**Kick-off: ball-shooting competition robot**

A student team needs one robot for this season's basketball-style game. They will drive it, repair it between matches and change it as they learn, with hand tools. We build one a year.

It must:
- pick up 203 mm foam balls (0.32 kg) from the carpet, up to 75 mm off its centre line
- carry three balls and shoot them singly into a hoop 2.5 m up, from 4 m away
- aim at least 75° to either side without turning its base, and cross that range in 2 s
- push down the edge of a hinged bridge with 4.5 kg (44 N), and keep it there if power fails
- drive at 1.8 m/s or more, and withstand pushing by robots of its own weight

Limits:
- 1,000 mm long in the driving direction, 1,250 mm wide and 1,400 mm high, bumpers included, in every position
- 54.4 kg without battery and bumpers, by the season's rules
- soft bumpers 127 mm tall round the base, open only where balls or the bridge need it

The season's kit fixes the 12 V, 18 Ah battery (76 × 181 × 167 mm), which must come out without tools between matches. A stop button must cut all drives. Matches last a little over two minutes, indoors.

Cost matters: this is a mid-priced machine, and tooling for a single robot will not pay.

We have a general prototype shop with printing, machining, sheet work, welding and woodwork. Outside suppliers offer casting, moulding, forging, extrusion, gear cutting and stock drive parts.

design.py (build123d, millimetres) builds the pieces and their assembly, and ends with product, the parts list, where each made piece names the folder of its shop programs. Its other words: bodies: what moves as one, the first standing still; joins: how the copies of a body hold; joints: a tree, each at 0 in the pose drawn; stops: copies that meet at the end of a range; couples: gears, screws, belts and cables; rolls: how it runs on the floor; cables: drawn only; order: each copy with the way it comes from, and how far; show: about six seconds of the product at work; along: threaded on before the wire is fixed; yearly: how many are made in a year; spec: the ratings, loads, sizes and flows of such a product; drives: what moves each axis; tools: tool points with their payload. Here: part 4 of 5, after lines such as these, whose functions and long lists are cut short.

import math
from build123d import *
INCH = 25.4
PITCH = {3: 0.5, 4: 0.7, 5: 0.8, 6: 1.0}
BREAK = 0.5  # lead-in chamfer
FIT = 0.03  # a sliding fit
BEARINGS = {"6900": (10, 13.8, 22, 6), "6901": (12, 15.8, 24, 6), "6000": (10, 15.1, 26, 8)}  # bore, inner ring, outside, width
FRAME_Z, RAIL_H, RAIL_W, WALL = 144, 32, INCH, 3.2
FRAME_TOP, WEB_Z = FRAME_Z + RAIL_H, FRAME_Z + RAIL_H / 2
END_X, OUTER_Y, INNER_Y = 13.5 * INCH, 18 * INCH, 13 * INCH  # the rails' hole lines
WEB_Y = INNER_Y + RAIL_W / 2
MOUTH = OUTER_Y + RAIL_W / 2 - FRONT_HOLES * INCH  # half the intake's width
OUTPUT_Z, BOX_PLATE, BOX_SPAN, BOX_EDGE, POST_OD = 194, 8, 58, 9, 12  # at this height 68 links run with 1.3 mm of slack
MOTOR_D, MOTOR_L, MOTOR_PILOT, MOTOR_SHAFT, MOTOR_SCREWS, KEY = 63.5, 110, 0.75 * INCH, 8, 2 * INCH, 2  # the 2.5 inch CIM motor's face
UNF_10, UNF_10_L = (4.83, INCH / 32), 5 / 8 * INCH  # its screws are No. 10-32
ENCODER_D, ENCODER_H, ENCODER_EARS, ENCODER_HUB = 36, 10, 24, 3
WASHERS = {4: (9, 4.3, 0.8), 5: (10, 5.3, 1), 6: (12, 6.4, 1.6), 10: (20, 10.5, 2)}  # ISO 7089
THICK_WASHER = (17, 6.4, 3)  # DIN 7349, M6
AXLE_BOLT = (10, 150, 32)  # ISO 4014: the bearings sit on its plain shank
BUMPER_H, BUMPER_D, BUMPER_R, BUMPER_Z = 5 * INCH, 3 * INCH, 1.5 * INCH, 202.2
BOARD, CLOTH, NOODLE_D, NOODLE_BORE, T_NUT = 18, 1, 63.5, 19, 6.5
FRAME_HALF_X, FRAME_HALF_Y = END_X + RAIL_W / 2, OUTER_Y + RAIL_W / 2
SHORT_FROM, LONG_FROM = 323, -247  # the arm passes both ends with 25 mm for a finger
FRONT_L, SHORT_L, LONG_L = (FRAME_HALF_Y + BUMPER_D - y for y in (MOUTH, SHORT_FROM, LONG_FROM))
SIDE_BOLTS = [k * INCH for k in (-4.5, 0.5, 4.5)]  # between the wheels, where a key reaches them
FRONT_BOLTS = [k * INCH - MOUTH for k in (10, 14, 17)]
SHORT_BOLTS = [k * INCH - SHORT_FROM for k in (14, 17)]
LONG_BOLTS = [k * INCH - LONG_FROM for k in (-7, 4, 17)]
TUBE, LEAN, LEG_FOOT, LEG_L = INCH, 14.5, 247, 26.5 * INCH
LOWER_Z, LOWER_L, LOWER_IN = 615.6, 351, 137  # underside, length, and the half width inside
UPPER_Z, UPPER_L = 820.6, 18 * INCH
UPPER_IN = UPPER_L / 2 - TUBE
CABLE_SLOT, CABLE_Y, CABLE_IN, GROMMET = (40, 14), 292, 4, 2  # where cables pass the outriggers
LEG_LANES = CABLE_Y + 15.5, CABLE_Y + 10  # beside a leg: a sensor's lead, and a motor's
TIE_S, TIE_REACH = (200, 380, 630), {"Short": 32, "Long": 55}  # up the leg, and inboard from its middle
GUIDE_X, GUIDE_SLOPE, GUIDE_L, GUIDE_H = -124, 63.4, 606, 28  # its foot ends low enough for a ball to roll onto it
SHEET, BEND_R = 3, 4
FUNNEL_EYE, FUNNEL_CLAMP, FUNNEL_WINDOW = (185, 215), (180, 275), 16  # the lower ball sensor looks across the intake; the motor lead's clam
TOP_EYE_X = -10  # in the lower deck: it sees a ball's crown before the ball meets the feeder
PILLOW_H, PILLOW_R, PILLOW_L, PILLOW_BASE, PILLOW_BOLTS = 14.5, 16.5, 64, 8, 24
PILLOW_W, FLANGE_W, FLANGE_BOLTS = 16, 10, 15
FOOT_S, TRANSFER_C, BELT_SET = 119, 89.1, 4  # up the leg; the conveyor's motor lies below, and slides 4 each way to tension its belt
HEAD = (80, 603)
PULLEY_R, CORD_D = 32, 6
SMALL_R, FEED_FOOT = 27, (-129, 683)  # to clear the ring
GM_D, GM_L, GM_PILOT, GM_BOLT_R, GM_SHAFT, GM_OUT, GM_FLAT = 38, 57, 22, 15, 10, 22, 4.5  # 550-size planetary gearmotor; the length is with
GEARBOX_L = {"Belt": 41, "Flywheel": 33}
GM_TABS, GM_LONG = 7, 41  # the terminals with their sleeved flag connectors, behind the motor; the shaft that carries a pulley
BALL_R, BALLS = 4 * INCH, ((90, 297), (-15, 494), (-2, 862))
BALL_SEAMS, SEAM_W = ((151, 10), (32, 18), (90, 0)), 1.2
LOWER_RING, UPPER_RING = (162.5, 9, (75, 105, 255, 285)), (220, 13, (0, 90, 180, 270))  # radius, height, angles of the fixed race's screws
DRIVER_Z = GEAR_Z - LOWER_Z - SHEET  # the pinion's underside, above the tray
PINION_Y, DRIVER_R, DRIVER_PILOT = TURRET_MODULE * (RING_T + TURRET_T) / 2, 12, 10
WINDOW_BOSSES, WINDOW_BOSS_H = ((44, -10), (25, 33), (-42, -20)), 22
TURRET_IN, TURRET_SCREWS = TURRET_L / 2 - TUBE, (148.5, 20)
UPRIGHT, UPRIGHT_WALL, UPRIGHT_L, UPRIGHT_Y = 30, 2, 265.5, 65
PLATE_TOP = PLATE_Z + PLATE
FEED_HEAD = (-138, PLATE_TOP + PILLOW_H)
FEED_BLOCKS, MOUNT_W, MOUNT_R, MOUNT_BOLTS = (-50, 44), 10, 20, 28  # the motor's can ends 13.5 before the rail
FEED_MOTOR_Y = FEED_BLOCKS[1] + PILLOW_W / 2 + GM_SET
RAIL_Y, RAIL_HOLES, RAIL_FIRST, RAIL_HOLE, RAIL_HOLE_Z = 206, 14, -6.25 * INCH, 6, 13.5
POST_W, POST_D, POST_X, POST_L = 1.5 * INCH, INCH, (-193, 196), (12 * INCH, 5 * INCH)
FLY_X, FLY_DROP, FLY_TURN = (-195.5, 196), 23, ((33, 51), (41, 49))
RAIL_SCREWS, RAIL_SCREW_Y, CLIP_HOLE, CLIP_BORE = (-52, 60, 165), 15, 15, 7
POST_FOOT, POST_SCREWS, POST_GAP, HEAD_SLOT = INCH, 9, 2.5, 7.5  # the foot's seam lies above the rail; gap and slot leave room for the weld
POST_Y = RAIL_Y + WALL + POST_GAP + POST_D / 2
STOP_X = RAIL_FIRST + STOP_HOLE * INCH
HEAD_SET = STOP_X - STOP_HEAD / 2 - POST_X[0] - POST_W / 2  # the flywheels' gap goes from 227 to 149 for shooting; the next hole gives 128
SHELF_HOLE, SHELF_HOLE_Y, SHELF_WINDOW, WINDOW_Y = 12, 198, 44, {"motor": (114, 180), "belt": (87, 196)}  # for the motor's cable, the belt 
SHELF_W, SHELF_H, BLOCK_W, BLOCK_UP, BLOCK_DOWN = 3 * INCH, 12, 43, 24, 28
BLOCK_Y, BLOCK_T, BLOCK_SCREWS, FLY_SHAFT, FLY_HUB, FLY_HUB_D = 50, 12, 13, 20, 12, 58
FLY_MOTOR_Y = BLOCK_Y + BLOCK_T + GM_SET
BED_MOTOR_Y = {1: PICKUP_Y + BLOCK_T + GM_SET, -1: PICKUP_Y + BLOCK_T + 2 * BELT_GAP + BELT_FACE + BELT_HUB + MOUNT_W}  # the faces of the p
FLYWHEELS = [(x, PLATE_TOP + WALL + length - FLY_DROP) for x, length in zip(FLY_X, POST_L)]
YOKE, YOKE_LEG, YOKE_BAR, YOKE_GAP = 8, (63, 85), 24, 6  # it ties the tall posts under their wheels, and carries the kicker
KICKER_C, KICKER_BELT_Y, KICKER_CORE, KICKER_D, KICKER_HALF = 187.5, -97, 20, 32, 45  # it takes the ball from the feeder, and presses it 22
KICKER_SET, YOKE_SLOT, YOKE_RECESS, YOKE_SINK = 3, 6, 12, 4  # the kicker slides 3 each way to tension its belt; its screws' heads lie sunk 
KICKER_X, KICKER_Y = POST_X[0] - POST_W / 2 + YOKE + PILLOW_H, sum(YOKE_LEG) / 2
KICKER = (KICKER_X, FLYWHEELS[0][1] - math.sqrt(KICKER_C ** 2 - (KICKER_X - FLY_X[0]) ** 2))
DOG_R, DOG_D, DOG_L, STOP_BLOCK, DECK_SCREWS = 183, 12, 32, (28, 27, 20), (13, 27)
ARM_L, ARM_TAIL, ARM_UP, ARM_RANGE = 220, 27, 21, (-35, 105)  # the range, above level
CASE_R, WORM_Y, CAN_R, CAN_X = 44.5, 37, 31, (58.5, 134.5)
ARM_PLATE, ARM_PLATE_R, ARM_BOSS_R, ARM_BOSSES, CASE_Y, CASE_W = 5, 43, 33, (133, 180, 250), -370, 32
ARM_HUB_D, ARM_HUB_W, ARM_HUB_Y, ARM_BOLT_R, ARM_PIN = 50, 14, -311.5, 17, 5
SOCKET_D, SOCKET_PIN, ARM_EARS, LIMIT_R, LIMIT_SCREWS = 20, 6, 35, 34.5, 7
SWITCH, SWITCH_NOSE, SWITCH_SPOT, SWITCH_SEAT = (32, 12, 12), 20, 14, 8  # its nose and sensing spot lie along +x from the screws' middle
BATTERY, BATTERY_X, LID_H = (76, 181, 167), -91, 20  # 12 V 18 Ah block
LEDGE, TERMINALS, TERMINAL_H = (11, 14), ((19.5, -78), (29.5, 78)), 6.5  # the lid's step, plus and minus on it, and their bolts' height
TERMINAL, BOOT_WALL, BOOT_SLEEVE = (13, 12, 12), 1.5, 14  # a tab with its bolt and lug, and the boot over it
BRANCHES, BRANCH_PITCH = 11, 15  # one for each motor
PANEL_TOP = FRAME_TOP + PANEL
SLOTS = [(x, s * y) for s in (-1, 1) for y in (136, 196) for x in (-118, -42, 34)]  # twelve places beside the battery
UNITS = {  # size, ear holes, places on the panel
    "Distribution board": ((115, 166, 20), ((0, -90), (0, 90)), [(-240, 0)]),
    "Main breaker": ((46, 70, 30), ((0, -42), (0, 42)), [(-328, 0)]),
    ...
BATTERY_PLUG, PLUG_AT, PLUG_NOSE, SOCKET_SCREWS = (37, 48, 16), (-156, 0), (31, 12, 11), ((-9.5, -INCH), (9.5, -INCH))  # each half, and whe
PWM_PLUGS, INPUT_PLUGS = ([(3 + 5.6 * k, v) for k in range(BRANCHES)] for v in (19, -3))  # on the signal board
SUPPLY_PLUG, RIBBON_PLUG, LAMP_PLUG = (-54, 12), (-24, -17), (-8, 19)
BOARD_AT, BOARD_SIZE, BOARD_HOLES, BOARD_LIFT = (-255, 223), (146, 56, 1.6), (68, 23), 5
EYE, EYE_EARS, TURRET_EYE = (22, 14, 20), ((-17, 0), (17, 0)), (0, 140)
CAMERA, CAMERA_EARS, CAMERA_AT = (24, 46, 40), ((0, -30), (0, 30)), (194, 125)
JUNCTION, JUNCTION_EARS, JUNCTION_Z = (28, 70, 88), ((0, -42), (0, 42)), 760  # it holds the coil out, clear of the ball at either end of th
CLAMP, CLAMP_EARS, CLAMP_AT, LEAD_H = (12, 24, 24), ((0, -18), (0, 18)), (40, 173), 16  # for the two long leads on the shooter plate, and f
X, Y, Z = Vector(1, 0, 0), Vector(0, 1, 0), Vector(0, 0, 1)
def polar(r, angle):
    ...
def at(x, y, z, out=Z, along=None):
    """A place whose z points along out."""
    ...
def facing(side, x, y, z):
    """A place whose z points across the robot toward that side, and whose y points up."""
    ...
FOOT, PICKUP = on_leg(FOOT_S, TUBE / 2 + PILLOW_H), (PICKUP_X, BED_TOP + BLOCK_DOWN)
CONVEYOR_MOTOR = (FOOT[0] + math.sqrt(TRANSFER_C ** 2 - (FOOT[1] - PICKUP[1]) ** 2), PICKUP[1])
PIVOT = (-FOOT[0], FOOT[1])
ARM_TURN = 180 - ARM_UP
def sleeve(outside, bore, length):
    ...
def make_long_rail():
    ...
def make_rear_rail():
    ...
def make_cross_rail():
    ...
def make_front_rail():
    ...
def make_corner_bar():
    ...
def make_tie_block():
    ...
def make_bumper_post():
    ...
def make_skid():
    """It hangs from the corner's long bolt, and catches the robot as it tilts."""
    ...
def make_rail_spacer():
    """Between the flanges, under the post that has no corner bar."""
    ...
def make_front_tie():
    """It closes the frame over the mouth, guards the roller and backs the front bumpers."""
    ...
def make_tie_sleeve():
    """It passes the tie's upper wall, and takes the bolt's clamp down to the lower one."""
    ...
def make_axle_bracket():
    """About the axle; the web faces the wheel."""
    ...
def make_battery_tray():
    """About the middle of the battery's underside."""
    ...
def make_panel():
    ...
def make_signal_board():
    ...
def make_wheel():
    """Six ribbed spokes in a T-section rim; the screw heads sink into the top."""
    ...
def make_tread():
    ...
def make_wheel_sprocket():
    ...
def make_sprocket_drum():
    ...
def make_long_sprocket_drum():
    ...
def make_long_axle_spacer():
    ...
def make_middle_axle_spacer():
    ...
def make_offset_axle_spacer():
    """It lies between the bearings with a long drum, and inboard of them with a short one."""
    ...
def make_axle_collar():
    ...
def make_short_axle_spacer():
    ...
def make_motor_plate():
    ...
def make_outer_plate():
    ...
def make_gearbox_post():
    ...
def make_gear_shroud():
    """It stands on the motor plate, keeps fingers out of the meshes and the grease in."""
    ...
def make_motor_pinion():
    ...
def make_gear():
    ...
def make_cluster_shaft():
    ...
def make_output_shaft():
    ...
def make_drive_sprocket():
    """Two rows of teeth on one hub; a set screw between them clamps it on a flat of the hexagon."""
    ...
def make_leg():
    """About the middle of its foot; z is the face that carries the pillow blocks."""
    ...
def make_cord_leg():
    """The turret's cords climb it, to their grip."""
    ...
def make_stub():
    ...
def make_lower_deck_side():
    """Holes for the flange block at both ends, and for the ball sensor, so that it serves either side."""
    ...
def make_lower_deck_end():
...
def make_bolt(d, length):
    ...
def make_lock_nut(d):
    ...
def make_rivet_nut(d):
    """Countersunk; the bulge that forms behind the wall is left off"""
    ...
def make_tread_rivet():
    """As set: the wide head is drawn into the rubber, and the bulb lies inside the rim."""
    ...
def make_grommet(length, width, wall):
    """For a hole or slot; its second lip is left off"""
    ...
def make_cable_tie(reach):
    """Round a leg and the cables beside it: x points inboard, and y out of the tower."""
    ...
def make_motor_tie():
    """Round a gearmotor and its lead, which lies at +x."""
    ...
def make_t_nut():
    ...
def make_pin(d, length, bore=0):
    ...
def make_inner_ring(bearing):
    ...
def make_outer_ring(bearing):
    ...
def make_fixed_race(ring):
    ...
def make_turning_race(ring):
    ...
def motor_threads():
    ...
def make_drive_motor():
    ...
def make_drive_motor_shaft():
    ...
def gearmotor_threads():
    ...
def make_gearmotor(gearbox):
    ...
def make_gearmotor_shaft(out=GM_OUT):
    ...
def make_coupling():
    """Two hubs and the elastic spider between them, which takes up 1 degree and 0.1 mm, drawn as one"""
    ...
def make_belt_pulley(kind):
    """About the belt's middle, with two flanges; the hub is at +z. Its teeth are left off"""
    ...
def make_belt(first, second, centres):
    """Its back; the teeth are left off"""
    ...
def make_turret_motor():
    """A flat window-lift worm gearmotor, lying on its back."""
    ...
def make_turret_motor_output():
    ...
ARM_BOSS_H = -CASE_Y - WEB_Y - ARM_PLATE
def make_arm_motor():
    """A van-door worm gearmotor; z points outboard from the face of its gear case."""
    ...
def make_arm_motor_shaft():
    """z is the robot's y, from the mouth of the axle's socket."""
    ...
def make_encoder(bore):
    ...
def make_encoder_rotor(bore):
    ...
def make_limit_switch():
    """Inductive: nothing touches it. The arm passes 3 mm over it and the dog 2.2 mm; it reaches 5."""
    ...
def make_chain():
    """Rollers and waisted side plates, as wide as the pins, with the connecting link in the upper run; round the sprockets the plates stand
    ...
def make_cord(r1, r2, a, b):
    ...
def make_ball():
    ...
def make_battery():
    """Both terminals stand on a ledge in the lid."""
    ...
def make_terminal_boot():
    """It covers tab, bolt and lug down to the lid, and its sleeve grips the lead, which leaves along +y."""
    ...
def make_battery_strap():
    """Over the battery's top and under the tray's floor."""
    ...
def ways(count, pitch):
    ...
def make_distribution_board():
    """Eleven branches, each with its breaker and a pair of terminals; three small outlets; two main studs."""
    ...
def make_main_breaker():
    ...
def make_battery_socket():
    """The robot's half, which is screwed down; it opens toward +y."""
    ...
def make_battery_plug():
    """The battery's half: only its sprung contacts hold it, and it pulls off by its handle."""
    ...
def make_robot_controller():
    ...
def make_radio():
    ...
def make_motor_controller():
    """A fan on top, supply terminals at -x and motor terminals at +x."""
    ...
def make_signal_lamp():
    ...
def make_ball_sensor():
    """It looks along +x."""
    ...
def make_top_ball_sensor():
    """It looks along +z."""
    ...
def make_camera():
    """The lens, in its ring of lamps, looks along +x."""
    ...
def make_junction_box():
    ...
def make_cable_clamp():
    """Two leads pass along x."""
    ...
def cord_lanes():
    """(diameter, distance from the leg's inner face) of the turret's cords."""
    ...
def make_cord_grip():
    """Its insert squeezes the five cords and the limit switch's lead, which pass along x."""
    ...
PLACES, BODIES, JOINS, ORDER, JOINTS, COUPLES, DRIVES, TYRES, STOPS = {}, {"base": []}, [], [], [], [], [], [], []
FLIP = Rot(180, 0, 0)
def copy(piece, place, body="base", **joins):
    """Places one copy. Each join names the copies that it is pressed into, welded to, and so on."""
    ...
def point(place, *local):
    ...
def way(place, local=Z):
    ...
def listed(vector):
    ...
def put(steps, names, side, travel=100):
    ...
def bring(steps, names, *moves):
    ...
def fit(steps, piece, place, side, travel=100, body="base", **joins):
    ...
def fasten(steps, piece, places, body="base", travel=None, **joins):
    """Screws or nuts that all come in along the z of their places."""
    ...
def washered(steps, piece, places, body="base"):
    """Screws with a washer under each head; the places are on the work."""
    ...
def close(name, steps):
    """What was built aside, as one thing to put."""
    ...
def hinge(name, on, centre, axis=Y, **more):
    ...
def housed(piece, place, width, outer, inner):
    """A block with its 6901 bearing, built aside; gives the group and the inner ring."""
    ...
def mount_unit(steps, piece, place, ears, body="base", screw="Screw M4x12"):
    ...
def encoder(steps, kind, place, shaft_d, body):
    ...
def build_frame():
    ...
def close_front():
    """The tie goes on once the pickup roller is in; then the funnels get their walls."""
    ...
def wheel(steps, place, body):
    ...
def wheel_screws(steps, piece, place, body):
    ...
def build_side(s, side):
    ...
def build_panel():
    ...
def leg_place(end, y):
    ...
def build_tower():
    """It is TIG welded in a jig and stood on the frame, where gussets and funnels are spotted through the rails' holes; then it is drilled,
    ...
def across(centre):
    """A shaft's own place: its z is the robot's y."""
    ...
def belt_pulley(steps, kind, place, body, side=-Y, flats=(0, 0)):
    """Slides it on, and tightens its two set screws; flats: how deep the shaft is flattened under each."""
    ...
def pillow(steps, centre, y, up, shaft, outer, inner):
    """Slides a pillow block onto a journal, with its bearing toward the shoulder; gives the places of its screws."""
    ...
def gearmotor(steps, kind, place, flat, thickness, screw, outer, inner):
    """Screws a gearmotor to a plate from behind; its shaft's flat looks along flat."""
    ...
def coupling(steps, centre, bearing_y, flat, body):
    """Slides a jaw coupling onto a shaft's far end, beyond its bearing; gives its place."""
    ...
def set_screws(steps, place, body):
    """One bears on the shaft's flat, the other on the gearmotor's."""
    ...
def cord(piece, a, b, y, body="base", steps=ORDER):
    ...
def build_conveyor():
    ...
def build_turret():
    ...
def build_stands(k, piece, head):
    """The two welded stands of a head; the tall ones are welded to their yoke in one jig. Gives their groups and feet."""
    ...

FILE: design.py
def build_kicker(steps, head, flywheel):
    """A rubber roller on the yoke, belted to the high flywheel's shaft."""
    roller, place = [], across(KICKER)
    shaft = fit(roller, "Kicker shaft", place, Y, body="kicker")
    fit(roller, "Kicker sleeve", place * Pos(0, 0, -KICKER_HALF), Y, 200, "kicker", glue=shaft)
    ears = [p for s in (-1, 1) for p in pillow(roller, KICKER, s * KICKER_Y, X, shaft, head, "kicker")]
    driven = belt_pulley(roller, "Kicker", place * Pos(0, 0, KICKER_BELT_Y) * FLIP, "kicker")
    put(steps, close("kicker", roller), X)
    washered(steps, "Button screw M5x20", [ear * Pos(0, 0, YOKE_SINK - YOKE - PILLOW_BASE) * FLIP for ear in ears], head)
    fasten(steps, "Lock nut M5", [at(*point(ear), X, Y) for ear in ears], head)
    hinge("kicker", head, point(place))
    COUPLES.append({"follows": "kicker", "drive": "high flywheel", "between": [driven, flywheel], "belt": cord("Kicker belt", FLYWHEELS[0], KICKER, KICKER_BELT_Y, head, steps)})


def build_flywheel(k, body, piece, head):
    """Gives the head, built aside, and its two feet. The shaft is balanced on knife edges with its wheels on."""
    (x, z), steps, drive = FLYWHEELS[k], [], []
    place = across((x, z))
    shaft = fit(steps, "Flywheel shaft", place, Y, body=body)
    for s, turn in zip((-1, 1), FLY_TURN[k]):
        hub, rim = at(x, s * BREAK, z, s * Y, X.rotate(Axis.Y, -turn)), []
        fit(steps, "Flywheel hub", hub, s * Y, 150, body)
        for angle in (0, 120):
            fasten(steps, "Set screw M6x16", [hub * Rot(0, 0, angle) * at((FLY_SHAFT - FIT) / 2 + 16, 0, FLY_HUB / 2, X)], body, 30)
        wheel(rim, hub * Pos(0, 0, FLY_HUB), body)
        put(steps, close(f"{body} {s + 2}", rim), s * Y, 150)
        wheel_screws(steps, "Screw M5x35", hub * Pos(0, 0, FLY_HUB), body)
        group, ring = housed("Bearing block", facing(-s, x, s * (BLOCK_Y + BLOCK_T), z), BLOCK_T, head, body)
        JOINS.append([ring, shaft, "press"])
        put(steps, group, s * Y, 80)
    if k == 0:
        pulley_ = belt_pulley(steps, "Kicker", place * Pos(0, 0, KICKER_BELT_Y) * FLIP, body)
    jaws, motor = coupling(steps, (x, z), BLOCK_Y + BLOCK_T, Z, body), facing(-1, x, FLY_MOTOR_Y, z)
    fit(drive, "Motor block", motor, Y, body=head)
    pair = gearmotor(drive, "Flywheel", motor, Z, MOUNT_W, "Button screw M4x16", head, body)
    put(steps, close(f"{body} drive", drive), Y, 60)
    set_screws(steps, jaws, body)
    stands, feet, far = build_stands(k, piece, head)
    for stand in stands:
        put(steps, stand, -Z, 200)
    fit(steps, "Round grommet", at(x, SHELF_HOLE_Y, z - BLOCK_DOWN - SHELF_H, -Z), -Z, 20, head, press=far)  # it snaps in by its lips
    fasten(steps, "Bolt M5x25", [at(x + u, y, z - BLOCK_DOWN - SHELF_H, -Z) for y in (-BLOCK_ROWS[0], *BLOCK_ROWS) for u in (-BLOCK_SCREWS, BLOCK_SCREWS)], head)
    hinge(body, head, (x, 0, z))
    if k == 0:
        build_kicker(steps, head, pulley_)
    DRIVES.append({"joint": body, "by": pair, "rated": 0.7, "peak": 2.1, "speed": 15000, "brake": False})
    return close(f"{body} head", steps), feet


def build_shooter():
    """Both heads are screwed to the rails on the bench; the whole lifts off the plate with six screws."""
    steps, screws = [], []
    heads = [build_flywheel(0, "high flywheel", "Tall post", "tall head"), build_flywheel(1, "low flywheel", "Short post", "turret")]
    rails = put(steps, [copy(piece, Pos(0, s * RAIL_Y, PLATE_TOP), "turret") for s, piece in ((-1, "Near shooter rail"), (1, "Far shooter rail"))], Z)
    for (group, _), x, body in zip(heads, POST_X, ("tall head", "turret")):
        put(steps, group, Z, 200)
        screws += washered(steps, "Button screw M6x16", [at(x + u, s * POST_Y, PLATE_TOP, -Z) for s in (-1, 1) for u in (-POST_SCREWS, POST_SCREWS)], body)
    stops = [washered(steps, "Screw M5x12", [facing(s, STOP_X, s * (RAIL_Y + WALL), PLATE_TOP + RAIL_HOLE_Z)], "turret")[0] for s in (-1, 1)]
    for s in (-1, 1):
        fasten(steps, "Lock nut M5", [facing(-s, STOP_X, s * RAIL_Y, PLATE_TOP + RAIL_HOLE_Z)], "turret")
    put(ORDER, close("shooter", steps), Z, 200)
    fasten(ORDER, "Flat screw M4x8", [Pos(x, s * (RAIL_Y + RAIL_SCREW_Y), PLATE_TOP + WALL) for x in RAIL_SCREWS for s in (-1, 1)], "turret")
    # The tall head is pushed against its two stop screws by hand, before a match. Four screws clamp its feet to the rails; a key reaches them from below when the turret is turned.
    JOINTS.append({"name": "tall head", "type": "slide", "on": "turret", "moves": "tall head", "at": [POST_X[0], 0, PLATE_TOP + WALL], "axis": listed(X), "range": [0, HEAD_SET], "holds_by": [heads[0][1][0], rails[0]]})
    STOPS.append({"joint": "tall head", "at": 0, "between": [screws[0], rails[0]]})
    STOPS.append({"joint": "tall head", "at": HEAD_SET, "between": [heads[0][1][0], stops[0]]})


ARM_SWITCHES = [facing(-1, PIVOT[0], TUBE / 2 + ARM_PLATE - INNER_Y, PIVOT[1]) * place * FLIP for place in arm_switches()]


def build_arm():
    leg, steps = leg_place(-1, -INNER_Y), []
    pillow_place = at(PIVOT[0], PILLOW_W / 2 - INNER_Y, PIVOT[1], -Y, way(leg).cross(-Y))
    group, ring = housed("Pillow block", pillow_place, PILLOW_W, "base", "arm")
    put(ORDER, group, way(leg))
    fasten(ORDER, "Screw M5x20", [pillow_place * at(s * PILLOW_BOLTS, PILLOW_BASE - PILLOW_H, PILLOW_W / 2, Y) for s in (-1, 1)], travel=80)
    along = X.rotate(Axis.Y, -ARM_TURN)
    on_axle = lambda y: at(PIVOT[0], y, PIVOT[1], Y, along.cross(Y))
    axle = fit(ORDER, "Arm axle", on_axle(CASE_Y + 1), -Y, body="arm", press=ring)
    encoder(ORDER, "Arm", facing(-1, PIVOT[0], -WEB_Y - ARM_PLATE, PIVOT[1]) * Rot(0, 0, ARM_EARS), SOCKET_D, "arm")
    case = facing(-1, PIVOT[0], CASE_Y, PIVOT[1])
    pair = put(ORDER, [copy("Arm motor", case), copy("Arm motor shaft", on_axle(CASE_Y + 1), "arm")], -Y, 40)
    fasten(ORDER, "Screw M6x16", [case * at(x, y, CASE_Y + WEB_Y, -Z) for x, y in arm_bosses()], travel=60)
    socket_pin = on_axle(CASE_Y + 1) * at(-SOCKET_D / 2, 0, SOCKET_PIN, X)
    fit(ORDER, "Spring pin 5x20", socket_pin, -way(socket_pin), 80, "arm", press=[axle, pair[1]])
    place = on_axle(ARM_HUB_Y)
    hub = fit(steps, "Arm hub", place, Y, body="arm")
    fit(steps, "Arm", at(PIVOT[0], ARM_HUB_Y + ARM_HUB_W + TUBE / 2, PIVOT[1], Y, along), Y, body="arm")
    fasten(steps, "Screw M6x16", [place * Pos(0, s * ARM_BOLT_R, ARM_HUB_W + WALL) for s in (-1, 1)], "arm", 45)
    put(ORDER, close("arm", steps), Y, 60)
    hub_pin = place * at(-ARM_HUB_D / 2, 0, ARM_HUB_W / 2, X)
    fit(ORDER, "Spring pin 5x50", hub_pin, -way(hub_pin), 80, "arm", press=[hub, axle])
    for switch in ARM_SWITCHES:
        fit(ORDER, "Limit switch", switch, Y, 40)
        fasten(ORDER, "Screw M4x12", [switch * Pos(u, 0, SWITCH_SEAT) for u in (-LIMIT_SCREWS, LIMIT_SCREWS)], travel=60)
    hinge("arm", "base", point(case), range=[angle - ARM_UP for angle in ARM_RANGE])
    STOPS.extend({"joint": "arm", "at": angle - ARM_UP, "between": ["Arm-1", stop]} for angle, stop in zip(ARM_RANGE, ("Arm rest-1", "Arm stop-1")))
    DRIVES.append({"joint": "arm", "by": pair, "rated": 14, "peak": 43, "speed": 120, "brake": True})  # it has no brake: its worm holds it


def build_battery():
    """Its leads are bolted on, and their boots pushed home, before it goes in."""
    steps = []
    battery = fit(steps, "Battery", Pos(BATTERY_X, 0, FRAME_Z), Z)
    for x, y in TERMINALS:
        fit(steps, "Terminal boot", Pos(BATTERY_X + x, y, FRAME_Z + BATTERY[2] - LEDGE[1]) * Rot(0, 0, 180 * (y < 0)), Z, 20, press=battery)  # it is stretched over tab and bolt
    bring(ORDER, close("battery", steps), 125 * Z, -400 * X)


def build_bumper(kind, place, bolts):
    steps, out = [], way(place)
    low = [place * Pos(x, (WEB_Z - BUMPER_Z) * way(place, Y).Z, 0) for x in bolts]
    board = fit(steps, f"{kind} board", place, out)
    fasten(steps, "T-nut M5", [p * Pos(0, 0, BOARD) for p in low], press=board)
    tubes = fit(steps, f"{kind} foam", place, out, glue=board)
    fit(steps, f"{kind} cover", place, out, glue=[board, tubes])  # its hem is stapled to the board's back
    put(ORDER, close(board, steps), out)
    for screw in (p * at(0, 0, -WALL, -Z) for p in low):
        from_above = abs(point(screw).Y) > INNER_Y and abs(point(screw).X) > INCH
        for piece, spot in (("Washer M5", screw), ("Screw M5x20", screw * Pos(0, 0, WASHERS[5][2]))):
            bring(ORDER, copy(piece, spot), -42 * out, 150 * (Z if from_above else -Z))


build_frame()
build_panel()
build_side(-1, "right")
build_side(1, "left")
build_tower()
build_arm()
build_conveyor()
close_front()
build_turret()
mount_unit(ORDER, "Ball sensor", Pos(*TURRET_EYE, PLATE_TOP) * Rot(0, 0, -90), EYE_EARS, "turret", "Screw M4x8")
mount_unit(ORDER, "Camera", Pos(*CAMERA_AT, PLATE_TOP), CAMERA_EARS, "turret", "Screw M4x8")
mount_unit(ORDER, "Cable clamp", Pos(*CLAMP_AT, PLATE_TOP), CLAMP_EARS, "turret", "Screw M4x8")
build_shooter()
build_battery()
ORDER.append({"put": [copy("Battery strap", Pos(BATTERY_X, 0, FRAME_Z), tie=["Battery-1", "Battery tray-1"])], "in_place": "tied"})  # it closes by hook and loop
bring(ORDER, copy("Battery plug", Pos(*PLUG_AT, PANEL_TOP), snap="Battery socket-1"), (PLUG_NOSE[1] + 2) * Y, 130 * Z)
for hand in (-1, 1):
    build_bumper("Side", facing(hand, hand * FRAME_HALF_X, hand * FRAME_HALF_Y, BUMPER_Z), [FRAME_HALF_X + x for x in SIDE_BOLTS])
    build_bumper("Front", at(FRAME_HALF_X, hand * MOUTH, BUMPER_Z, X, hand * Y), FRONT_BOLTS)
build_bumper("Short", at(-FRAME_HALF_X, -SHORT_FROM, BUMPER_Z, -X, -Y), SHORT_BOLTS)
build_bumper("Long", at(-FRAME_HALF_X, LONG_FROM, BUMPER_Z, -X, Y), LONG_BOLTS)
BALL_PLACES = [at(x, 0, z, X.rotate(Axis.Z, tilt).rotate(Axis.Y, -angle)) for (x, z), (angle, tilt) in zip(BALLS, BALL_SEAMS)]
for ball in BALL_PLACES[1::-1]:
    bring(ORDER, copy("Ball", ball), (point(ball).Z - BALL_R) * (X / math.tan(math.radians(GUIDE_SLOPE)) - Z), 400 * X)
bring(ORDER, copy("Ball", BALL_PLACES[2], "turret"), 600 * Z)

# ---- Wiring
# Each lead but those of 6 AWG holds all the cores of its circuit, plus and minus; it is drawn as one round cable
# 12 V, 120 A, 6 AWG: battery plus > battery plug > main breaker (the stop button; it cuts every drive) > distribution board > plug > battery minus.
# 12 V, 40 A branches, 10 AWG: four controllers, each to one drive motor.
# 12 V, 30 A branches, 14 AWG: the controllers of the pickup, the conveyor, the feeder and the two flywheels; the last three reach
#   their motors by a two-core coiled cord each, straight from the controller to a keyed plug in the turret's junction box. The kicker is belted to the high flywheel.
# 12 V, 20 A branches, 14 AWG: the controllers of the arm and the turret. The worms hold both, so there are no brakes to feed.
# 24 V, 1.5 A outlet: robot controller. 5 V, 3 A outlet: radio, and the camera by a spare pair of its shielded network cord, which is coiled too and ends in an RJ45 coupler in the junction box.
# 12 V, 5 A outlet: signal board and lamp.
# 5 V, 0.3 A from the signal board's regulator: the encoders. Limit switches, ball sensors and speed sensors take 12 V there;
#   their outputs are NPN open collectors, which the board pulls up to 5 V.
# Signals, 24 AWG: a ribbon from the robot controller to the signal board, eleven pulse leads to the motor controllers, and eleven inputs:
#   two drive encoders, the lower ball sensor, arm encoder, two arm limits, turret encoder, two turret limits, the turret's
#   three sensors, by a five-core coiled cord and a keyed five-pole plug, and the conveyor's top ball sensor.
# Leads that fit the same socket have the same supply: all four 5 V encoders end in four-pole JST EH plugs (the arm's has pole 4 empty),
#   all 12 V sensors in JST PH plugs. The pulse leads' JST PH plugs have pole 2, the supply's, empty.
# Each battery lead leaves its boot off its own end of the battery, so that neither comes near the other terminal.
# Leads from the near side cross in front of the battery, so that nothing lies over its plug.
CABLES = []
CROSSING = -46, -112, 175  # the first lane in front of the battery, and its two ends
RED, BLACK, WHITE = "red plastic", "black plastic", "light grey plastic"


def route(d, corners_, body="base"):
    """Points and directions along straight runs, joined by bends of 3.3 diameters."""
    ps = [Vector(p) for p in corners_]
    ways_ = [(b - a).normalized() for a, b in zip(ps, ps[1:])]
    through = [(ps[0], ways_[0])]
    for p, before, after in zip(ps[1:], ways_, ways_[1:]):
        back = 3.3 * d * math.tan(math.radians(before.get_angle(after)) / 2)
        through += [(p - before * back, before), (p + after * back, after)]
    return [[body, listed(p), listed(w)] for p, w in through + [(ps[-1], ways_[-1])]]


def lead(d, finish, *corners_, body="base"):
    CABLES.append({"d": d, "finish": finish, "through": route(d, corners_, body)})


def arch(d, finish, level, start, *via, end):
    """From one terminal up to a level, across, and down to the other."""
    lead(d, finish, start, *[(p[0], p[1], level) for p in (start, *via, end)], end)


def on_panel(piece, u, v, height):
    x, y = UNITS[piece][2][0]
    return x + u, y + v, PANEL_TOP + height


def terminal(slot, side):
    """A motor controller's supply (-1), signal (0) or motor (1) terminals."""
    x, y = SLOTS[slot]
    return (x + 29 * side, y, PANEL_TOP + 14) if side else (x, y + math.copysign(23, y), PANEL_TOP + 30)


def plug(place):
    return BOARD_AT[0] + place[0], BOARD_AT[1] + place[1], PANEL_TOP + BOARD_LIFT + BOARD_SIZE[2]

def up_leg(end, y, z, inward=CABLE_IN):
    return end * (LEG_FOOT - inward - (z - FRAME_TOP) * math.tan(math.radians(LEAN))), y, z


def crossing(k):
    """The corners of a lane from the near side to the far one."""
    return [(CROSSING[0] + k, y) for y in CROSSING[1:]]


def to_input(k, level, *corners_, d=3):
    """A sensor's lead; it reaches the signal board at that level."""
    x, y, z = plug(INPUT_PLUGS[k])
    lane = [(*p, level) for p in crossing(k)] if corners_[-1][1] < 0 else []
    lead(d, BLACK, *corners_, *lane, (x, y, level), (x, y, z))


def wire_base():
    ledge, level, mouth, low, turn = FRAME_Z + BATTERY[2] - LEDGE[1] + TERMINAL_H, 260, BATTERY_PLUG[1], PANEL_TOP + 10, 84
    back = BATTERY_X - BATTERY[0] / 2 - 7
    poles = ((-136, [(back, -136, level), (back, 10, level)], 9, RED, on_panel("Main breaker", 0, -24, 36)), (146, [(back + 10, 146, level)], -9, BLACK, on_panel("Distribution board", -44, 20, 28)))
    for (u, y), (out, via, side, finish, end) in zip(TERMINALS, poles):
        x, pole = BATTERY_X + u, PLUG_AT[0] + side
        lead(9, finish, (x, y + math.copysign(TERMINAL[1] / 2, y), ledge), (x, out, ledge), *via, (pole, turn, level), (pole, turn, low), (pole, mouth, low))
        lead(9, finish, (pole, -mouth, low), (pole, -90 - side, low), (pole, -90 - side, 257), (*end[:2], 257), end)
    arch(9, RED, 254, on_panel("Main breaker", 0, 24, 36), end=on_panel("Distribution board", -44, -20, 28))
    for k, (slot, y) in enumerate(zip((3, 0, 4, 1, 5, 8, 11, 7, 10, 6, 9), ways(BRANCHES, BRANCH_PITCH))):
        side = math.copysign(1, y)
        via = [(-177, side * 98)] + [(-100, side * 166)] * (SLOTS[slot][0] > -100)
        arch(6, RED, 236 + 3 * (k % 5), on_panel("Distribution board", 46, y, 28), *via, end=terminal(slot, -1))
    for k, slot in enumerate((9, 10, 11, 6, 7, 8, 3, 4, 5, 0, 1)):
        via = crossing(9)[::-1] if SLOTS[slot][1] < 0 else [(-150, 222)]
        arch(2.5, WHITE, 232 + 3 * k, plug(PWM_PLUGS[-1 - k]), *via, end=terminal(slot, 0))
    arch(3, BLACK, 258, plug(LAMP_PLUG), *crossing(12)[::-1], (0, CROSSING[1]), end=on_panel("Signal lamp", -9, 16.5, 20))
    lead(4, RED, on_panel("Distribution board", -16, 70, 28), on_panel("Distribution board", -16, 70, 48), on_panel("Robot controller", 6, -44, 48))
    arch(4, RED, 252, on_panel("Distribution board", -16, 54, 28), (-300, 90), end=plug(SUPPLY_PLUG))
    arch(4, RED, 236, on_panel("Distribution board", -16, -70, 28), end=on_panel("Radio", 0, 45, 32))
    lead(5, WHITE, on_panel("Robot controller", -45, -44, 54), on_panel("Radio", -52, 45, 54), on_panel("Radio", -52, 45, 32))
    ribbon = plug(RIBBON_PLUG)
    lead(1.2, WHITE, ribbon, (*ribbon[:2], 224), (ribbon[0], on_panel("Robot controller", 0, 44, 0)[1], 224))
    for slot, x in ((4, -25), (5, 52), (10, -25), (11, 52)):
        side, end = math.copysign(1, SLOTS[slot][1]), terminal(slot, 1)
        lead(6, RED, (x, side * (WEB_Y - MOTOR_L), 250), (*end[:2], 250), end)
    for k, side in enumerate((-1, 1)):
        y = side * (WEB_Y + 2 * BOX_PLATE + BOX_SPAN + ENCODER_H / 2 + 3)
        to_input(k, 240, (0, y, OUTPUT_Z + ENCODER_D / 2), (0, y, 240), (-112, y, 240), (-112, side * 240, 240))
    eye = Vector(*FUNNEL_EYE, FRAME_TOP + SHEET + EYE[2])
    to_input(2, 256, eye, (eye.X, eye.Y, 256), (-150, 205, 256))

    # Pickup and conveyor: each lead is tied back along its motor and clamped on the funnel, inboard of the rails and away from wheels and chains
    for side, (x, z), slot, via in ((1, PICKUP, 8, [(105, 136, 236)]), (-1, CONVEYOR_MOTOR, 0, [(85, -166, 240), (-45, -166, 240)])):
        tab, (clamp_x, clamp_y), end = BED_MOTOR_Y[side] + GEARBOX_L["Belt"] + GM_L + GM_TABS / 2, FUNNEL_CLAMP, terminal(slot, 1)
        y, tied, held = side * (clamp_y - 5), z + GM_D / 2 + 2.5, FRAME_TOP + SHEET + LEAD_H
        along = [(x, side * tab, z + 10.5), (x, side * tab, z + 27.5), (x, side * (tab - 25), z + 27.5), (x, side * (tab - 55), tied), (x, y, tied), (x - 30, y, tied)]
        lead(5, RED, *along, (clamp_x + 22, y, held), (clamp_x - 30, y, held), (115, side * 205, held), *via, (*end[:2], via[-1][2]), end)

    # Arm
    start, y = terminal(3, 1), CASE_Y - CASE_W / 2
    lead(5, RED, start, (*start[:2], 232), (-125, -300, 232), (-150, y, 228), (PIVOT[0], y, 228), (PIVOT[0], y, PIVOT[1] - CASE_R))
    y = -WEB_Y - ARM_PLATE - ENCODER_H / 2 - 1
    to_input(3, 244, (PIVOT[0], y, PIVOT[1] - ENCODER_D / 2), (PIVOT[0], y, 244), (-180, y, 244))
    low, high = (place * Pos(SWITCH_NOSE, 0, 3.5) for place in ARM_SWITCHES)
    to_input(4, 246, point(low), point(low, 23, 0, 0), (-170, point(low).Y, 246))
    to_input(5, 248, point(high), point(high, 26, 0, 0), up_leg(-1, point(high).Y, 248, 8), (-170, -270, 248))

    # Turret motor and limit switches
    start, can, level = terminal(1, 1), -122, LOWER_Z + SHEET + 15  # they stay 20 under the turning frame
    thin, thick = LEG_LANES
    lead(5, RED, start, (*start[:2], 253), (-22, -95, 253), (-30, 150, 253), (-150, thick, 250), up_leg(-1, thick, 250), up_leg(-1, thick, level), (-150, 268, level), (-150, PINION_Y + 34, level), (can, PINION_Y + 34, level))
    to_input(6, 252, (can, PINION_Y + 8, level), (-160, PINION_Y + 8, level), (-160, 285, level), up_leg(-1, thin, level), up_leg(-1, thin, 252))
    y, z, under = LOWER_IN - 11, LOWER_Z + TUBE / 2, LOWER_Z - 9
    to_input(10, 254, (TOP_EYE_X - EYE[0] / 2, y, z), (-106, y, z), (-106, y, under), (-106, 270, under), up_leg(-1, thin, 585, 8), up_leg(-1, thin, 254, 8))
    for k, side in ((7, -1), (8, 1)):
        x, y, z, leg = sum(DECK_SCREWS) / 2 + SWITCH[0] - SWITCH_NOSE, side * (UPPER_IN - 3.5), UPPER_Z + TUBE / 2, side * thin
        to_input(k, 245, (x, y, z), (80, y, z), (80, y, 811), up_leg(1, leg, 811), up_leg(1, leg, 245), (110, side * 226, 245), (85, side * 210, 245), (-110, side * 210, 245))


def wire_turret():
    # Five cords climb the far leg side by side to their grip, and cross from there to the junction box's grips as one retractile coil. It is 630 long when
    # pulled straight, spans 440 at the end of the swing, and closes on itself at the nearest, so it has no slack; it hangs 70 above the gears' covers.
    coil, r, pitch, step = (124, 765), 34, 31, 60
    box, entry, turns = TURRET_IN - UPRIGHT / 2 + 6, UPRIGHT_Y + UPRIGHT / 2 + JUNCTION[2], range(180, -2 * 360 - 1, -step)
    rise = lambda start, z: [start, (*start[:2], z)]
    starts = [rise(terminal(slot, 1), 238) for slot in (9, 6, 7)]
    starts += [rise(plug(INPUT_PLUGS[9]), 250) + [(-150, 205, 250)], rise(on_panel("Radio", 50, 45, 32), 256) + [(CROSSING[0] + 16, CROSSING[1], 256), (CROSSING[0] + 16, 120, 256)]]
    for n, ((d, lane), start) in enumerate(zip(cord_lanes(), starts)):
        y = INNER_Y - TUBE / 2 - lane
        through = route(d, [*start, (70, 200 - 9 * n, 248), (150, y, 258), up_leg(1, y, 258, 9), up_leg(1, y, 590), up_leg(1, y, 725)])
        for k, angle in enumerate(turns):
            u, v = polar(r, angle)
            through.append(["base" if k < len(turns) / 2 else "turret", listed((coil[0] + u, y - k * pitch * step / 360, coil[1] + v)), listed(Vector(v, -pitch / 2 / math.pi, -u).normalized())])
        CABLES.append({"d": d, "finish": WHITE, "through": through + [["turret", [box, entry, JUNCTION_Z - 28 + 8 * n], [0, -1, 0]]]})

    # On the plate every lead stays on the far side, 45 or more from the flywheels
    top, level, (clamp_x, clamp_y) = JUNCTION_Z + JUNCTION[1] / 2, PLATE_TOP + LEAD_H, CLAMP_AT
    up = lambda x, y: rise((x, y, top), level)
    under = lambda k: (FLY_X[k], SHELF_HOLE_Y, FLYWHEELS[k][1] - 10.5)
    tab, (u, v) = FEED_MOTOR_Y + GEARBOX_L["Belt"] + GM_L + GM_TABS / 2, polar(10.5, -45)
    lead(5, RED, *up(114, 101), (clamp_x + 40, clamp_y + 5, level), (-80, clamp_y + 5, level), (-112, tab, FEED_HEAD[1] + v), (FEED_HEAD[0] + u, tab, FEED_HEAD[1] + v), body="turret")
    lead(6, RED, *up(114, 94), (clamp_x + 30, clamp_y - 5, level), (-30, clamp_y - 5, level), (-95, clamp_y, 904), (-150, SHELF_HOLE_Y, 904), (FLY_X[0], SHELF_HOLE_Y, 904), under(0), body="turret")
    CABLES[-1]["through"][-1][0] = "tall head"  # it goes slack as the head slides in
    lead(6, RED, *up(123, 101), (150, SHELF_HOLE_Y, level), (FLY_X[1], SHELF_HOLE_Y, level), under(1), body="turret")
    lead(4, WHITE, *up(133, 100), (155, CAMERA_AT[1], level), (CAMERA_AT[0] - CAMERA[0] / 2, CAMERA_AT[1], level), body="turret")
    lead(3, BLACK, *rise((133, 93, top), level - 8), (60, TURRET_EYE[1], level - 8), (TURRET_EYE[0] + EYE[1] / 2, TURRET_EYE[1], level - 8), body="turret")


wire_base()
wire_turret()


def copies(name, piece):
    return [place * piece for place in PLACES[name]]


if __name__ == "__main__":
    assembly = Compound(children=[
        *copies("Cross rail", make_cross_rail()),  # Cross rail
        *copies("Corner bar", make_corner_bar()),  # Corner bar
        *copies("Long rail", make_long_rail()),  # Long rail
        *copies("Rear rail", make_rear_rail()),  # Rear rail
        *copies("Front rail", make_front_rail()),  # Front rail
        *copies("Rail spacer", make_rail_spacer()),  # Rail spacer
        *copies("Bumper post", make_bumper_post()),  # Bumper post
        *copies("Skid", make_skid()),  # Skid
        *copies("Tie block", make_tie_block()),  # Tie block
        *copies("Front tie", make_front_tie()),  # Front tie
        *copies("Tie sleeve", make_tie_sleeve()),  # Tie sleeve
        *copies("Arm rest", make_arm_rest()),  # Arm rest
        *copies("Axle bracket", make_axle_bracket()),  # Axle bracket
        *copies("Battery tray", make_battery_tray()),  # Battery tray
        *copies("Panel", make_panel()),  # Panel
        *copies("Distribution board", make_distribution_board()),  # Distribution board
        *copies("Main breaker", make_main_breaker()),  # Main breaker
        *copies("Battery plug", make_battery_plug()),  # Battery plug
        *copies("Battery socket", make_battery_socket()),  # Battery socket
        *copies("Robot controller", make_robot_controller()),  # Robot controller
        *copies("Radio", make_radio()),  # Radio
        *copies("Motor controller", make_motor_controller()),  # Motor controller
        *copies("Signal lamp", make_signal_lamp()),  # Signal lamp
        *copies("Board spacer", sleeve(6, 3.2, BOARD_LIFT)),  # Board spacer
        *copies("Signal board", make_signal_board()),  # Signal board
        *copies("Motor plate", make_motor_plate()),  # Motor plate
        *copies("Drive motor", make_drive_motor()),  # Drive motor
        *copies("Drive motor shaft", make_drive_motor_shaft()),  # Drive motor shaft
        *copies("Motor pinion", make_motor_pinion()),  # Motor pinion
        *copies("Pinion retainer", sleeve(15, MOTOR_SHAFT, 1.3)),  # Pinion retainer
        *copies("Motor screw", make_cap_screw(UNF_10[0], UNF_10_L)),  # Motor screw
        *copies("Gear", make_gear()),  # Gear
        *copies("Cluster shaft", make_cluster_shaft()),  # Cluster shaft
        *copies("Output shaft", make_output_shaft()),  # Output shaft
        *copies("Gear shroud", make_gear_shroud()),  # Gear shroud
        *copies("Drive sprocket", make_drive_sprocket()),  # Drive sprocket
        *copies("Gearbox post", make_gearbox_post()),  # Gearbox post
        *copies("Outer plate", make_outer_plate()),  # Outer plate
        *copies("Drive encoder", make_encoder(10)),  # Drive encoder
        *copies("Drive encoder rotor", make_encoder_rotor(10)),  # Drive encoder rotor
        *copies("Wheel", make_wheel()),  # Wheel
        *copies("Tread", make_tread()),  # Tread
        *copies("Tread rivet", make_tread_rivet()),  # Tread rivet
        *copies("Middle axle spacer", make_middle_axle_spacer()),  # Middle axle spacer
        *copies("Offset axle spacer", make_offset_axle_spacer()),  # Offset axle spacer
        *copies("Axle collar", make_axle_collar()),  # Axle collar
        *copies("Sprocket drum", make_sprocket_drum()),  # Sprocket drum
        *copies("Long sprocket drum", make_long_sprocket_drum()),  # Long sprocket drum
        *copies("Wheel sprocket", make_wheel_sprocket()),  # Wheel sprocket
        *copies("Long axle spacer", make_long_axle_spacer()),  # Long axle spacer
        *copies("Short axle spacer", make_short_axle_spacer()),  # Short axle spacer
        *copies("Axle bolt", make_bolt(*AXLE_BOLT[:2])),  # Axle bolt
        *copies("Chain", make_chain()),  # Chain
        *copies("Lower deck side", make_lower_deck_side()),  # Lower deck side
        *copies("Lower deck end", make_lower_deck_end()),  # Lower deck end
        *copies("Upper deck side", make_upper_deck_side()),  # Upper deck side
        *copies("Upper deck end", make_upper_deck_end()),  # Upper deck end
        *copies("Outrigger", make_outrigger()),  # Outrigger
        *copies("Stub", make_stub()),  # Stub
        *copies("Leg", make_leg()),  # Leg
        *copies("Cord leg", make_cord_leg()),  # Cord leg
        *copies("Gusset", make_gusset()),  # Gusset
        *copies("Gusset shim", make_gusset_shim()),  # Gusset shim
        *copies("Outrigger end", make_outrigger_end()),  # Outrigger end
        *copies("Guide", make_guide()),  # Guide
        *copies("Near funnel", make_near_funnel()),  # Near funnel
        *copies("Arm motor plate", make_arm_motor_plate()),  # Arm motor plate
        *copies("Arm switch plate", make_arm_switch_plate()),  # Arm switch plate
        *copies("Arm stop", make_arm_stop()),  # Arm stop
        *copies("Far funnel", make_far_funnel()),  # Far funnel
        *copies("Sweep wall", make_sweep_wall()),  # Sweep wall
        *copies("Turret tray", make_turret_tray()),  # Turret tray
        *copies("Slot grommet", make_grommet(*CABLE_SLOT, WALL)),  # Slot grommet
        *copies("Short cable tie", make_cable_tie(TIE_REACH["Short"])),  # Short cable tie
        *copies("Long cable tie", make_cable_tie(TIE_REACH["Long"])),  # Long cable tie
        *copies("Motor cable tie", make_motor_tie()),  # Motor cable tie
        *copies("Ball sensor", make_ball_sensor()),  # Ball sensor
        *copies("Top ball sensor", make_top_ball_sensor()),  # Top ball sensor
        *copies("Cord grip", make_cord_grip()),  # Cord grip
        *copies("Pillow block", make_pillow_block()),  # Pillow block
        *copies("Arm axle", make_arm_axle()),  # Arm axle
        *copies("Arm encoder", make_encoder(SOCKET_D)),  # Arm encoder
        *copies("Arm encoder rotor", make_encoder_rotor(SOCKET_D)),  # Arm encoder rotor
        *copies("Arm motor", make_arm_motor()),  # Arm motor
        *copies("Arm motor shaft", make_arm_motor_shaft()),  # Arm motor shaft
        *copies("Arm hub", make_arm_hub()),  # Arm hub
        *copies("Arm", make_arm()),  # Arm
        *copies("Limit switch", make_limit_switch()),  # Limit switch
        *copies("Pickup shaft", make_pickup_shaft()),  # Pickup shaft
        *copies("Roller plug", make_roller_plug()),  # Roller plug
        *copies("Roller tube", make_roller_tube()),  # Roller tube
        *copies("Roller sleeve", make_roller_sleeve()),  # Roller sleeve
        *copies("Far bed", make_far_bed()),  # Far bed
        *copies("Near bed", make_near_bed()),  # Near bed
        *copies("Small pulley", make_small_pulley()),  # Small pulley
        *copies("Jaw coupling", make_coupling()),  # Jaw coupling
        *copies("Conveyor belt pulley", make_belt_pulley("Conveyor")),  # Conveyor belt pulley
        *copies("Foot belt pulley", make_belt_pulley("Foot")),  # Foot belt pulley
        *copies("Kicker belt pulley", make_belt_pulley("Kicker")),  # Kicker belt pulley
        *copies("Belt gearmotor", make_gearmotor(GEARBOX_L["Belt"])),  # Belt gearmotor
        *copies("Belt gearmotor shaft", make_gearmotor_shaft()),  # Belt gearmotor shaft
        *copies("Conveyor gearmotor", make_gearmotor(GEARBOX_L["Belt"])),  # Conveyor gearmotor
        *copies("Conveyor gearmotor shaft", make_gearmotor_shaft(GM_LONG)),  # Conveyor gearmotor shaft
        *copies("Foot shaft", make_foot_shaft()),  # Foot shaft
        *copies("Pulley", make_pulley()),  # Pulley
        *copies("Foot pulley", make_foot_pulley()),  # Foot pulley
        *copies("Head shaft", make_head_shaft()),  # Head shaft
        *copies("Flange block", make_flange_block()),  # Flange block
        *copies("Conveyor cord", make_cord(PULLEY_R, PULLEY_R, FOOT, HEAD)),  # Conveyor cord
        *copies("Transfer belt", make_belt("Conveyor", "Foot", TRANSFER_C)),  # Transfer belt
        *copies("Lower ring fixed race", make_fixed_race(LOWER_RING)),  # Lower ring fixed race
        *copies("Lower ring turning race", make_turning_race(LOWER_RING)),  # Lower ring turning race
        *copies("Turret motor", make_turret_motor()),  # Turret motor
        *copies("Turret motor output", make_turret_motor_output()),  # Turret motor output
        *copies("Turret pinion", make_turret_pinion()),  # Turret pinion
        *copies("Ring gear", make_ring_gear()),  # Ring gear
        *copies("Gear guard", make_gear_guard()),  # Gear guard
        *copies("Pinion cap", make_pinion_cap()),  # Pinion cap
        *copies("Turret end", make_turret_end()),  # Turret end
        *copies("Turret side", make_turret_side()),  # Turret side
        *copies("Feeder shelf", make_feeder_shelf()),  # Feeder shelf
        *copies("Feeder foot shaft", make_feeder_foot_shaft()),  # Feeder foot shaft
        *copies("Stop block", make_stop_block()),  # Stop block
        *copies("Upper ring fixed race", make_fixed_race(UPPER_RING)),  # Upper ring fixed race
        *copies("Upper ring turning race", make_turning_race(UPPER_RING)),  # Upper ring turning race
        *copies("Shooter plate", make_shooter_plate()),  # Shooter plate
        *copies("Dog", make_dog()),  # Dog
        *copies("Near upright", make_near_upright()),  # Near upright
        *copies("Far upright", make_far_upright()),  # Far upright
        *copies("Backing", make_backing()),  # Backing
        *copies("Feed pad", make_feed_pad()),  # Feed pad
        *copies("Upright clip", make_upright_clip()),  # Upright clip
        *copies("Junction box", make_junction_box()),  # Junction box
        *copies("Feeder mount", make_feeder_mount()),  # Feeder mount
        *copies("Feeder head shaft", make_feeder_head_shaft()),  # Feeder head shaft
        *copies("Feeder cord", make_cord(PULLEY_R, SMALL_R, FEED_HEAD, FEED_FOOT)),  # Feeder cord
        *copies("Camera", make_camera()),  # Camera
        *copies("Cable clamp", make_cable_clamp()),  # Cable clamp
        *copies("Flywheel shaft", make_flywheel_shaft()),  # Flywheel shaft
        *copies("Flywheel hub", make_flywheel_hub()),  # Flywheel hub
        *copies("Bearing block", make_bearing_block()),  # Bearing block
        *copies("Motor block", make_motor_block()),  # Motor block
        *copies("Flywheel gearmotor", make_gearmotor(GEARBOX_L["Flywheel"])),  # Flywheel gearmotor
        *copies("Flywheel gearmotor shaft", make_gearmotor_shaft()),  # Flywheel gearmotor shaft
        *copies("Tall post", make_tall_post()),  # Tall post
        *copies("Post foot", make_post_foot()),  # Post foot
        *copies("Shelf", make_shelf()),  # Shelf
        *copies("Near shelf", make_near_shelf()),  # Near shelf
        *copies("Head yoke", make_head_yoke()),  # Head yoke
        *copies("Kicker shaft", make_kicker_shaft()),  # Kicker shaft
        *copies("Kicker sleeve", make_kicker_sleeve()),  # Kicker sleeve
        *copies("Kicker belt", make_belt("Kicker", "Kicker", KICKER_C)),  # Kicker belt
        *copies("Round grommet", make_grommet(SHELF_HOLE, SHELF_HOLE, SHELF_H)),  # Round grommet
        *copies("Short post", make_short_post()),  # Short post
        *copies("Near shooter rail", make_near_shooter_rail()),  # Near shooter rail
        *copies("Far shooter rail", make_far_shooter_rail()),  # Far shooter rail
        *copies("Battery", make_battery()),  # Battery
        *copies("Terminal boot", make_terminal_boot()),  # Terminal boot
        *copies("Battery strap", make_battery_strap()),  # Battery strap
        *copies("Side board", make_side_board()),  # Side board
        *copies("Side foam", foam(2 * FRAME_HALF_X, False)),  # Side foam
        *copies("Side cover", make_side_cover()),  # Side cover
        *copies("Front board", make_front_board()),  # Front board
        *copies("Front foam", foam(FRONT_L, True)),  # Front foam
        *copies("Front cover", make_front_cover()),  # Front cover
        *copies("Short board", make_short_board()),  # Short board
        *copies("Short foam", foam(SHORT_L, True)),  # Short foam
        *copies("Short cover", make_short_cover()),  # Short cover
        *copies("Long board", make_long_board()),  # Long board
        *copies("Long foam", foam(LONG_L, True)),  # Long foam
        *copies("Long cover", make_long_cover()),  # Long cover
        *copies("Ball", make_ball()),  # Ball
        *copies("Bearing 6000 inner ring", make_inner_ring("6000")),  # Bearing 6000 inner ring
        *copies("Bearing 6000 outer ring", make_outer_ring("6000")),  # Bearing 6000 outer ring
        *copies("Bearing 6900 inner ring", make_inner_ring("6900")),  # Bearing 6900 inner ring
        *copies("Bearing 6900 outer ring", make_outer_ring("6900")),  # Bearing 6900 outer ring
        *copies("Bearing 6901 inner ring", make_inner_ring("6901")),  # Bearing 6901 inner ring
        *copies("Bearing 6901 outer ring", make_outer_ring("6901")),  # Bearing 6901 outer ring
        *copies("Bolt M5x20", make_bolt(5, 20)),  # Bolt M5x20
        *copies("Bolt M5x25", make_bolt(5, 25)),  # Bolt M5x25
        *copies("Bolt M6x50", make_bolt(6, 50)),  # Bolt M6x50
        *copies("Bolt M6x55", make_bolt(6, 55)),  # Bolt M6x55
        *copies("Bolt M6x110", make_bolt(6, 110)),  # Bolt M6x110
        *copies("Button screw M4x16", make_button_screw(4, 16)),  # Button screw M4x16
        *copies("Button screw M5x10", make_button_screw(5, 10)),  # Button screw M5x10
        *copies("Button screw M5x16", make_button_screw(5, 16)),  # Button screw M5x16
        *copies("Button screw M5x20", make_button_screw(5, 20)),  # Button screw M5x20
        *copies("Button screw M6x16", make_button_screw(6, 16)),  # Button screw M6x16
        *copies("Flat screw M4x12", make_flat_screw(4, 12)),  # Flat screw M4x12
        *copies("Flat screw M4x16", make_flat_screw(4, 16)),  # Flat screw M4x16
        *copies("Flat screw M4x20", make_flat_screw(4, 20)),  # Flat screw M4x20
        *copies("Flat screw M4x8", make_flat_screw(4, 8)),  # Flat screw M4x8
        *copies("Lock nut M10", make_lock_nut(10)),  # Lock nut M10
        *copies("Lock nut M4", make_lock_nut(4)),  # Lock nut M4
        *copies("Lock nut M5", make_lock_nut(5)),  # Lock nut M5
        *copies("Lock nut M6", make_lock_nut(6)),  # Lock nut M6
        *copies("Rivet nut M4", make_rivet_nut(4)),  # Rivet nut M4
        *copies("Rivet nut M5", make_rivet_nut(5)),  # Rivet nut M5
        *copies("Screw M3x16", make_cap_screw(3, 16)),  # Screw M3x16
        *copies("Screw M3x8", make_cap_screw(3, 8)),  # Screw M3x8
        *copies("Screw M4x10", make_cap_screw(4, 10)),  # Screw M4x10
        *copies("Screw M4x12", make_cap_screw(4, 12)),  # Screw M4x12
        *copies("Screw M4x16", make_cap_screw(4, 16)),  # Screw M4x16
        *copies("Screw M4x25", make_cap_screw(4, 25)),  # Screw M4x25
        *copies("Screw M4x35", make_cap_screw(4, 35)),  # Screw M4x35
        *copies("Screw M4x8", make_cap_screw(4, 8)),  # Screw M4x8
        *copies("Screw M5x12", make_cap_screw(5, 12)),  # Screw M5x12
        *copies("Screw M5x16", make_cap_screw(5, 16)),  # Screw M5x16
        *copies("Screw M5x20", make_cap_screw(5, 20)),  # Screw M5x20
        *copies("Screw M5x35", make_cap_screw(5, 35)),  # Screw M5x35
        *copies("Screw M5x50", make_cap_screw(5, 50)),  # Screw M5x50
        *copies("Screw M5x65", make_cap_screw(5, 65)),  # Screw M5x65
        *copies("Screw M6x10", make_cap_screw(6, 10)),  # Screw M6x10
        *copies("Screw M6x12", make_cap_screw(6, 12)),  # Screw M6x12
        *copies("Screw M6x16", make_cap_screw(6, 16)),  # Screw M6x16
        *copies("Screw M6x25", make_cap_screw(6, 25)),  # Screw M6x25

        *copies("Screw M6x75", make_cap_screw(6, 75)),  # Screw M6x75
        *copies("Set screw M3x3", make_set_screw(3, 3)),  # Set screw M3x3
        *copies("Set screw M4x5", make_set_screw(4, 5)),  # Set screw M4x5
        *copies("Set screw M5x6", make_set_screw(5, 6)),  # Set screw M5x6
        *copies("Set screw M6x16", make_set_screw(6, 16)),  # Set screw M6x16
        *copies("Spring pin 4x28", make_pin(4, 28, 2.4)),  # Spring pin 4x28
        *copies("Spring pin 4x40", make_pin(4, 40, 2.4)),  # Spring pin 4x40
        *copies("Spring pin 5x20", make_pin(5, 20, 3)),  # Spring pin 5x20
        *copies("Spring pin 5x50", make_pin(5, 50, 3)),  # Spring pin 5x50
        *copies("T-nut M5", make_t_nut()),  # T-nut M5
        *copies("Thick washer M6", sleeve(*THICK_WASHER)),  # Thick washer M6
        *copies("Washer M4", sleeve(*WASHERS[4])),  # Washer M4
        *copies("Washer M5", sleeve(*WASHERS[5])),  # Washer M5
        *copies("Washer M6", sleeve(*WASHERS[6])),  # Washer M6
        *copies("Washer M10", sleeve(*WASHERS[10])),  # Washer M10
    ])

GREY = "#c2c1b6"
MADE = {  # (material, finish): pieces
    ("aluminium 6061-T6", "aluminium"): [
        "Long rail", "Rear rail", "Cross rail", "Front rail", "Corner bar", "Axle bracket", "Long axle spacer", "Middle axle spacer", "Short axle spacer",
        "Motor plate", "Outer plate", "Gearbox post", "Leg", "Stub", "Lower deck side", "Lower deck end", "Upper deck side", "Upper deck end", "Outrigger",
        "Outrigger end", "Guide", "Gusset", "Pillow block", "Flange block", "Roller plug", "Turret side", "Turret end", "Feeder shelf",
        "Near upright", "Far upright", "Upright clip", "Shooter plate", "Feeder mount", "Far shooter rail", "Near shooter rail", "Post foot", "Tall post", "Short post", "Shelf", "Bearing block",
        "Motor block", "Flywheel hub", "Stop block", "Arm motor plate", "Arm switch plate", "Arm hub", "Arm", "Sprocket drum", "Long sprocket drum",
        "Rail spacer", "Bumper post", "Skid", "Tie block", "Front tie", "Near shelf", "Head yoke",
        "Tie sleeve", "Offset axle spacer", "Cord leg", "Gusset shim", "Far bed", "Near bed", "Arm stop", "Arm rest"],
    ("aluminium 5052-H32", "aluminium"): ["Battery tray", "Far funnel", "Near funnel", "Turret tray"],
    ("aluminium 7075-T6", "aluminium"): ["Wheel sprocket", "Drive sprocket", "Ring gear", "Turret pinion", "Flywheel shaft", "Kicker shaft", "Foot shaft", "Pickup shaft", "Axle collar"],
    ("alloy steel 42CrMo4", "steel"): ["Motor pinion", "Gear", "Cluster shaft", "Output shaft", "Arm axle"],
    ("steel C45", "steel"): ["Head shaft", "Feeder head shaft", "Feeder foot shaft", "Dog"],
    ("acetal (POM)", GREY + " plastic"): ["Pulley", "Small pulley", "Foot pulley"],
    ("PA12", GREY + " plastic"): ["Wheel", "Gear shroud", "Pinion cap"],
    ("rubber", GREY + " rubber"): ["Tread", "Roller sleeve", "Kicker sleeve"],
    ("PVC", GREY + " plastic"): ["Roller tube"],
    ("ABS", GREY + " plastic"): ["Backing"],
    ("PC", "clear"): ["Panel", "Sweep wall", "Gear guard"],
    ("foam", GREY + " foam"): ["Feed pad"],
    ("plywood", "plywood"): ["Side board", "Front board", "Short board", "Long board"],
    ("fabric", GREY + " fabric"): ["Side cover", "Front cover", "Short cover", "Long cover"],
    ("FR4", "green"): ["Signal board"],
}
STANDARDS = {"Screw": "ISO4762", "Button screw": "ISO7380", "Flat screw": "ISO10642", "Set screw": "ISO4026", "Bolt": "ISO4017", "Lock nut": "ISO10511", "Washer": "ISO7089"}


def tapped(d, points, low, high, pitch=None):
    return [{"male": False, "d": d, "pitch": pitch or PITCH[d], "from": [x, y, high], "to": [x, y, low]} for x, y in points]


def side_threads(mouths, wall):
    return [{"male": False, "d": 4, "pitch": PITCH[4], "from": listed(point(mouth)), "to": listed(point(mouth, 0, 0, -wall))} for mouth in mouths]


def hub_thread(bore):
    return [{"male": False, "d": 3, "pitch": PITCH[3], "from": [0, bore / 2 + ENCODER_HUB, ENCODER_H / 2 - 1], "to": [0, bore / 2, ENCODER_H / 2 - 1]}]


def bought(name, material, finish, grams, **more):
    return {"bought": name, "material": material, "finish": finish, "grams": grams, **more}


def pair(fixed, moving, name, finish, grams, threads=(), moving_threads=(), material="steel"):
    return {fixed: bought(name, material, finish, grams[0], threads=list(threads)), moving: bought(name, material, finish, grams[1], threads=list(moving_threads))}


PIECES = {
    **{name: {"folder": name.lower().replace(" ", "_"), "material": material, "finish": finish} for (material, finish), names in MADE.items() for name in names},
    **{name: {"bought": f"{STANDARDS[name.rpartition(' ')[0]]} {name.split()[-1]}"} for name in PLACES if name.rpartition(" ")[0] in STANDARDS},
    **{f"Bearing {size} {ring} ring": {"bought": f"BEARING {size}"} for size in BEARINGS for ring in ("inner", "outer")},
    **{f"Spring pin {size}": bought(f"spring pin ISO 8752 {size}", "spring steel", "steel", grams) for size, grams in (("4x28", 2), ("4x40", 3), ("5x20", 2), ("5x50", 5))},
    **pair("Drive motor", "Drive motor shaft", "brushed motor 2.5 inch, 12 V, 337 W, 5300 rpm, 2.4 N m stall", "dark grey paint", (1250, 20), tapped(UNF_10[0], motor_threads(), -10, 0, UNF_10[1])),
    **pair("Belt gearmotor", "Belt gearmotor shaft", "planetary gear motor 550 size, 12 V, 250 W, 16:1, 6 N m stall", "zinc steel", (450, 30), tapped(4, gearmotor_threads(), -10, 0)),
    **pair("Conveyor gearmotor", "Conveyor gearmotor shaft", "planetary gear motor 550 size with a long shaft on two ball bearings, 12 V, 250 W, 16:1, 6 N m stall", "zinc steel", (450, 42), tapped(4, gearmotor_threads(), -10, 0)),
    **pair("Flywheel gearmotor", "Flywheel gearmotor shaft", "planetary gear motor 550 size with NPN open-collector speed sensor, 12 V, 250 W, 5:1, 2.2 N m stall", "zinc steel", (410, 30), tapped(4, gearmotor_threads(), -10, 0)),
    **pair("Turret motor", "Turret motor output", "window-lift worm gear motor with Hall encoder, 12 V, 23 W, 84 rpm, 10.6 N m stall", "zinc steel", (480, 40), tapped(5, WINDOW_BOSSES, WINDOW_BOSS_H, 0), tapped(4, driver_holes(), DRIVER_Z - 4.5, DRIVER_Z)),
    **pair("Arm motor", "Arm motor shaft", "van-door worm gear motor, 12 V, 35 W, 30 rpm, 43 N m stall", GREY + " paint", (1210, 30), tapped(6, arm_bosses(), 14 - ARM_BOSS_H, -ARM_BOSS_H)),
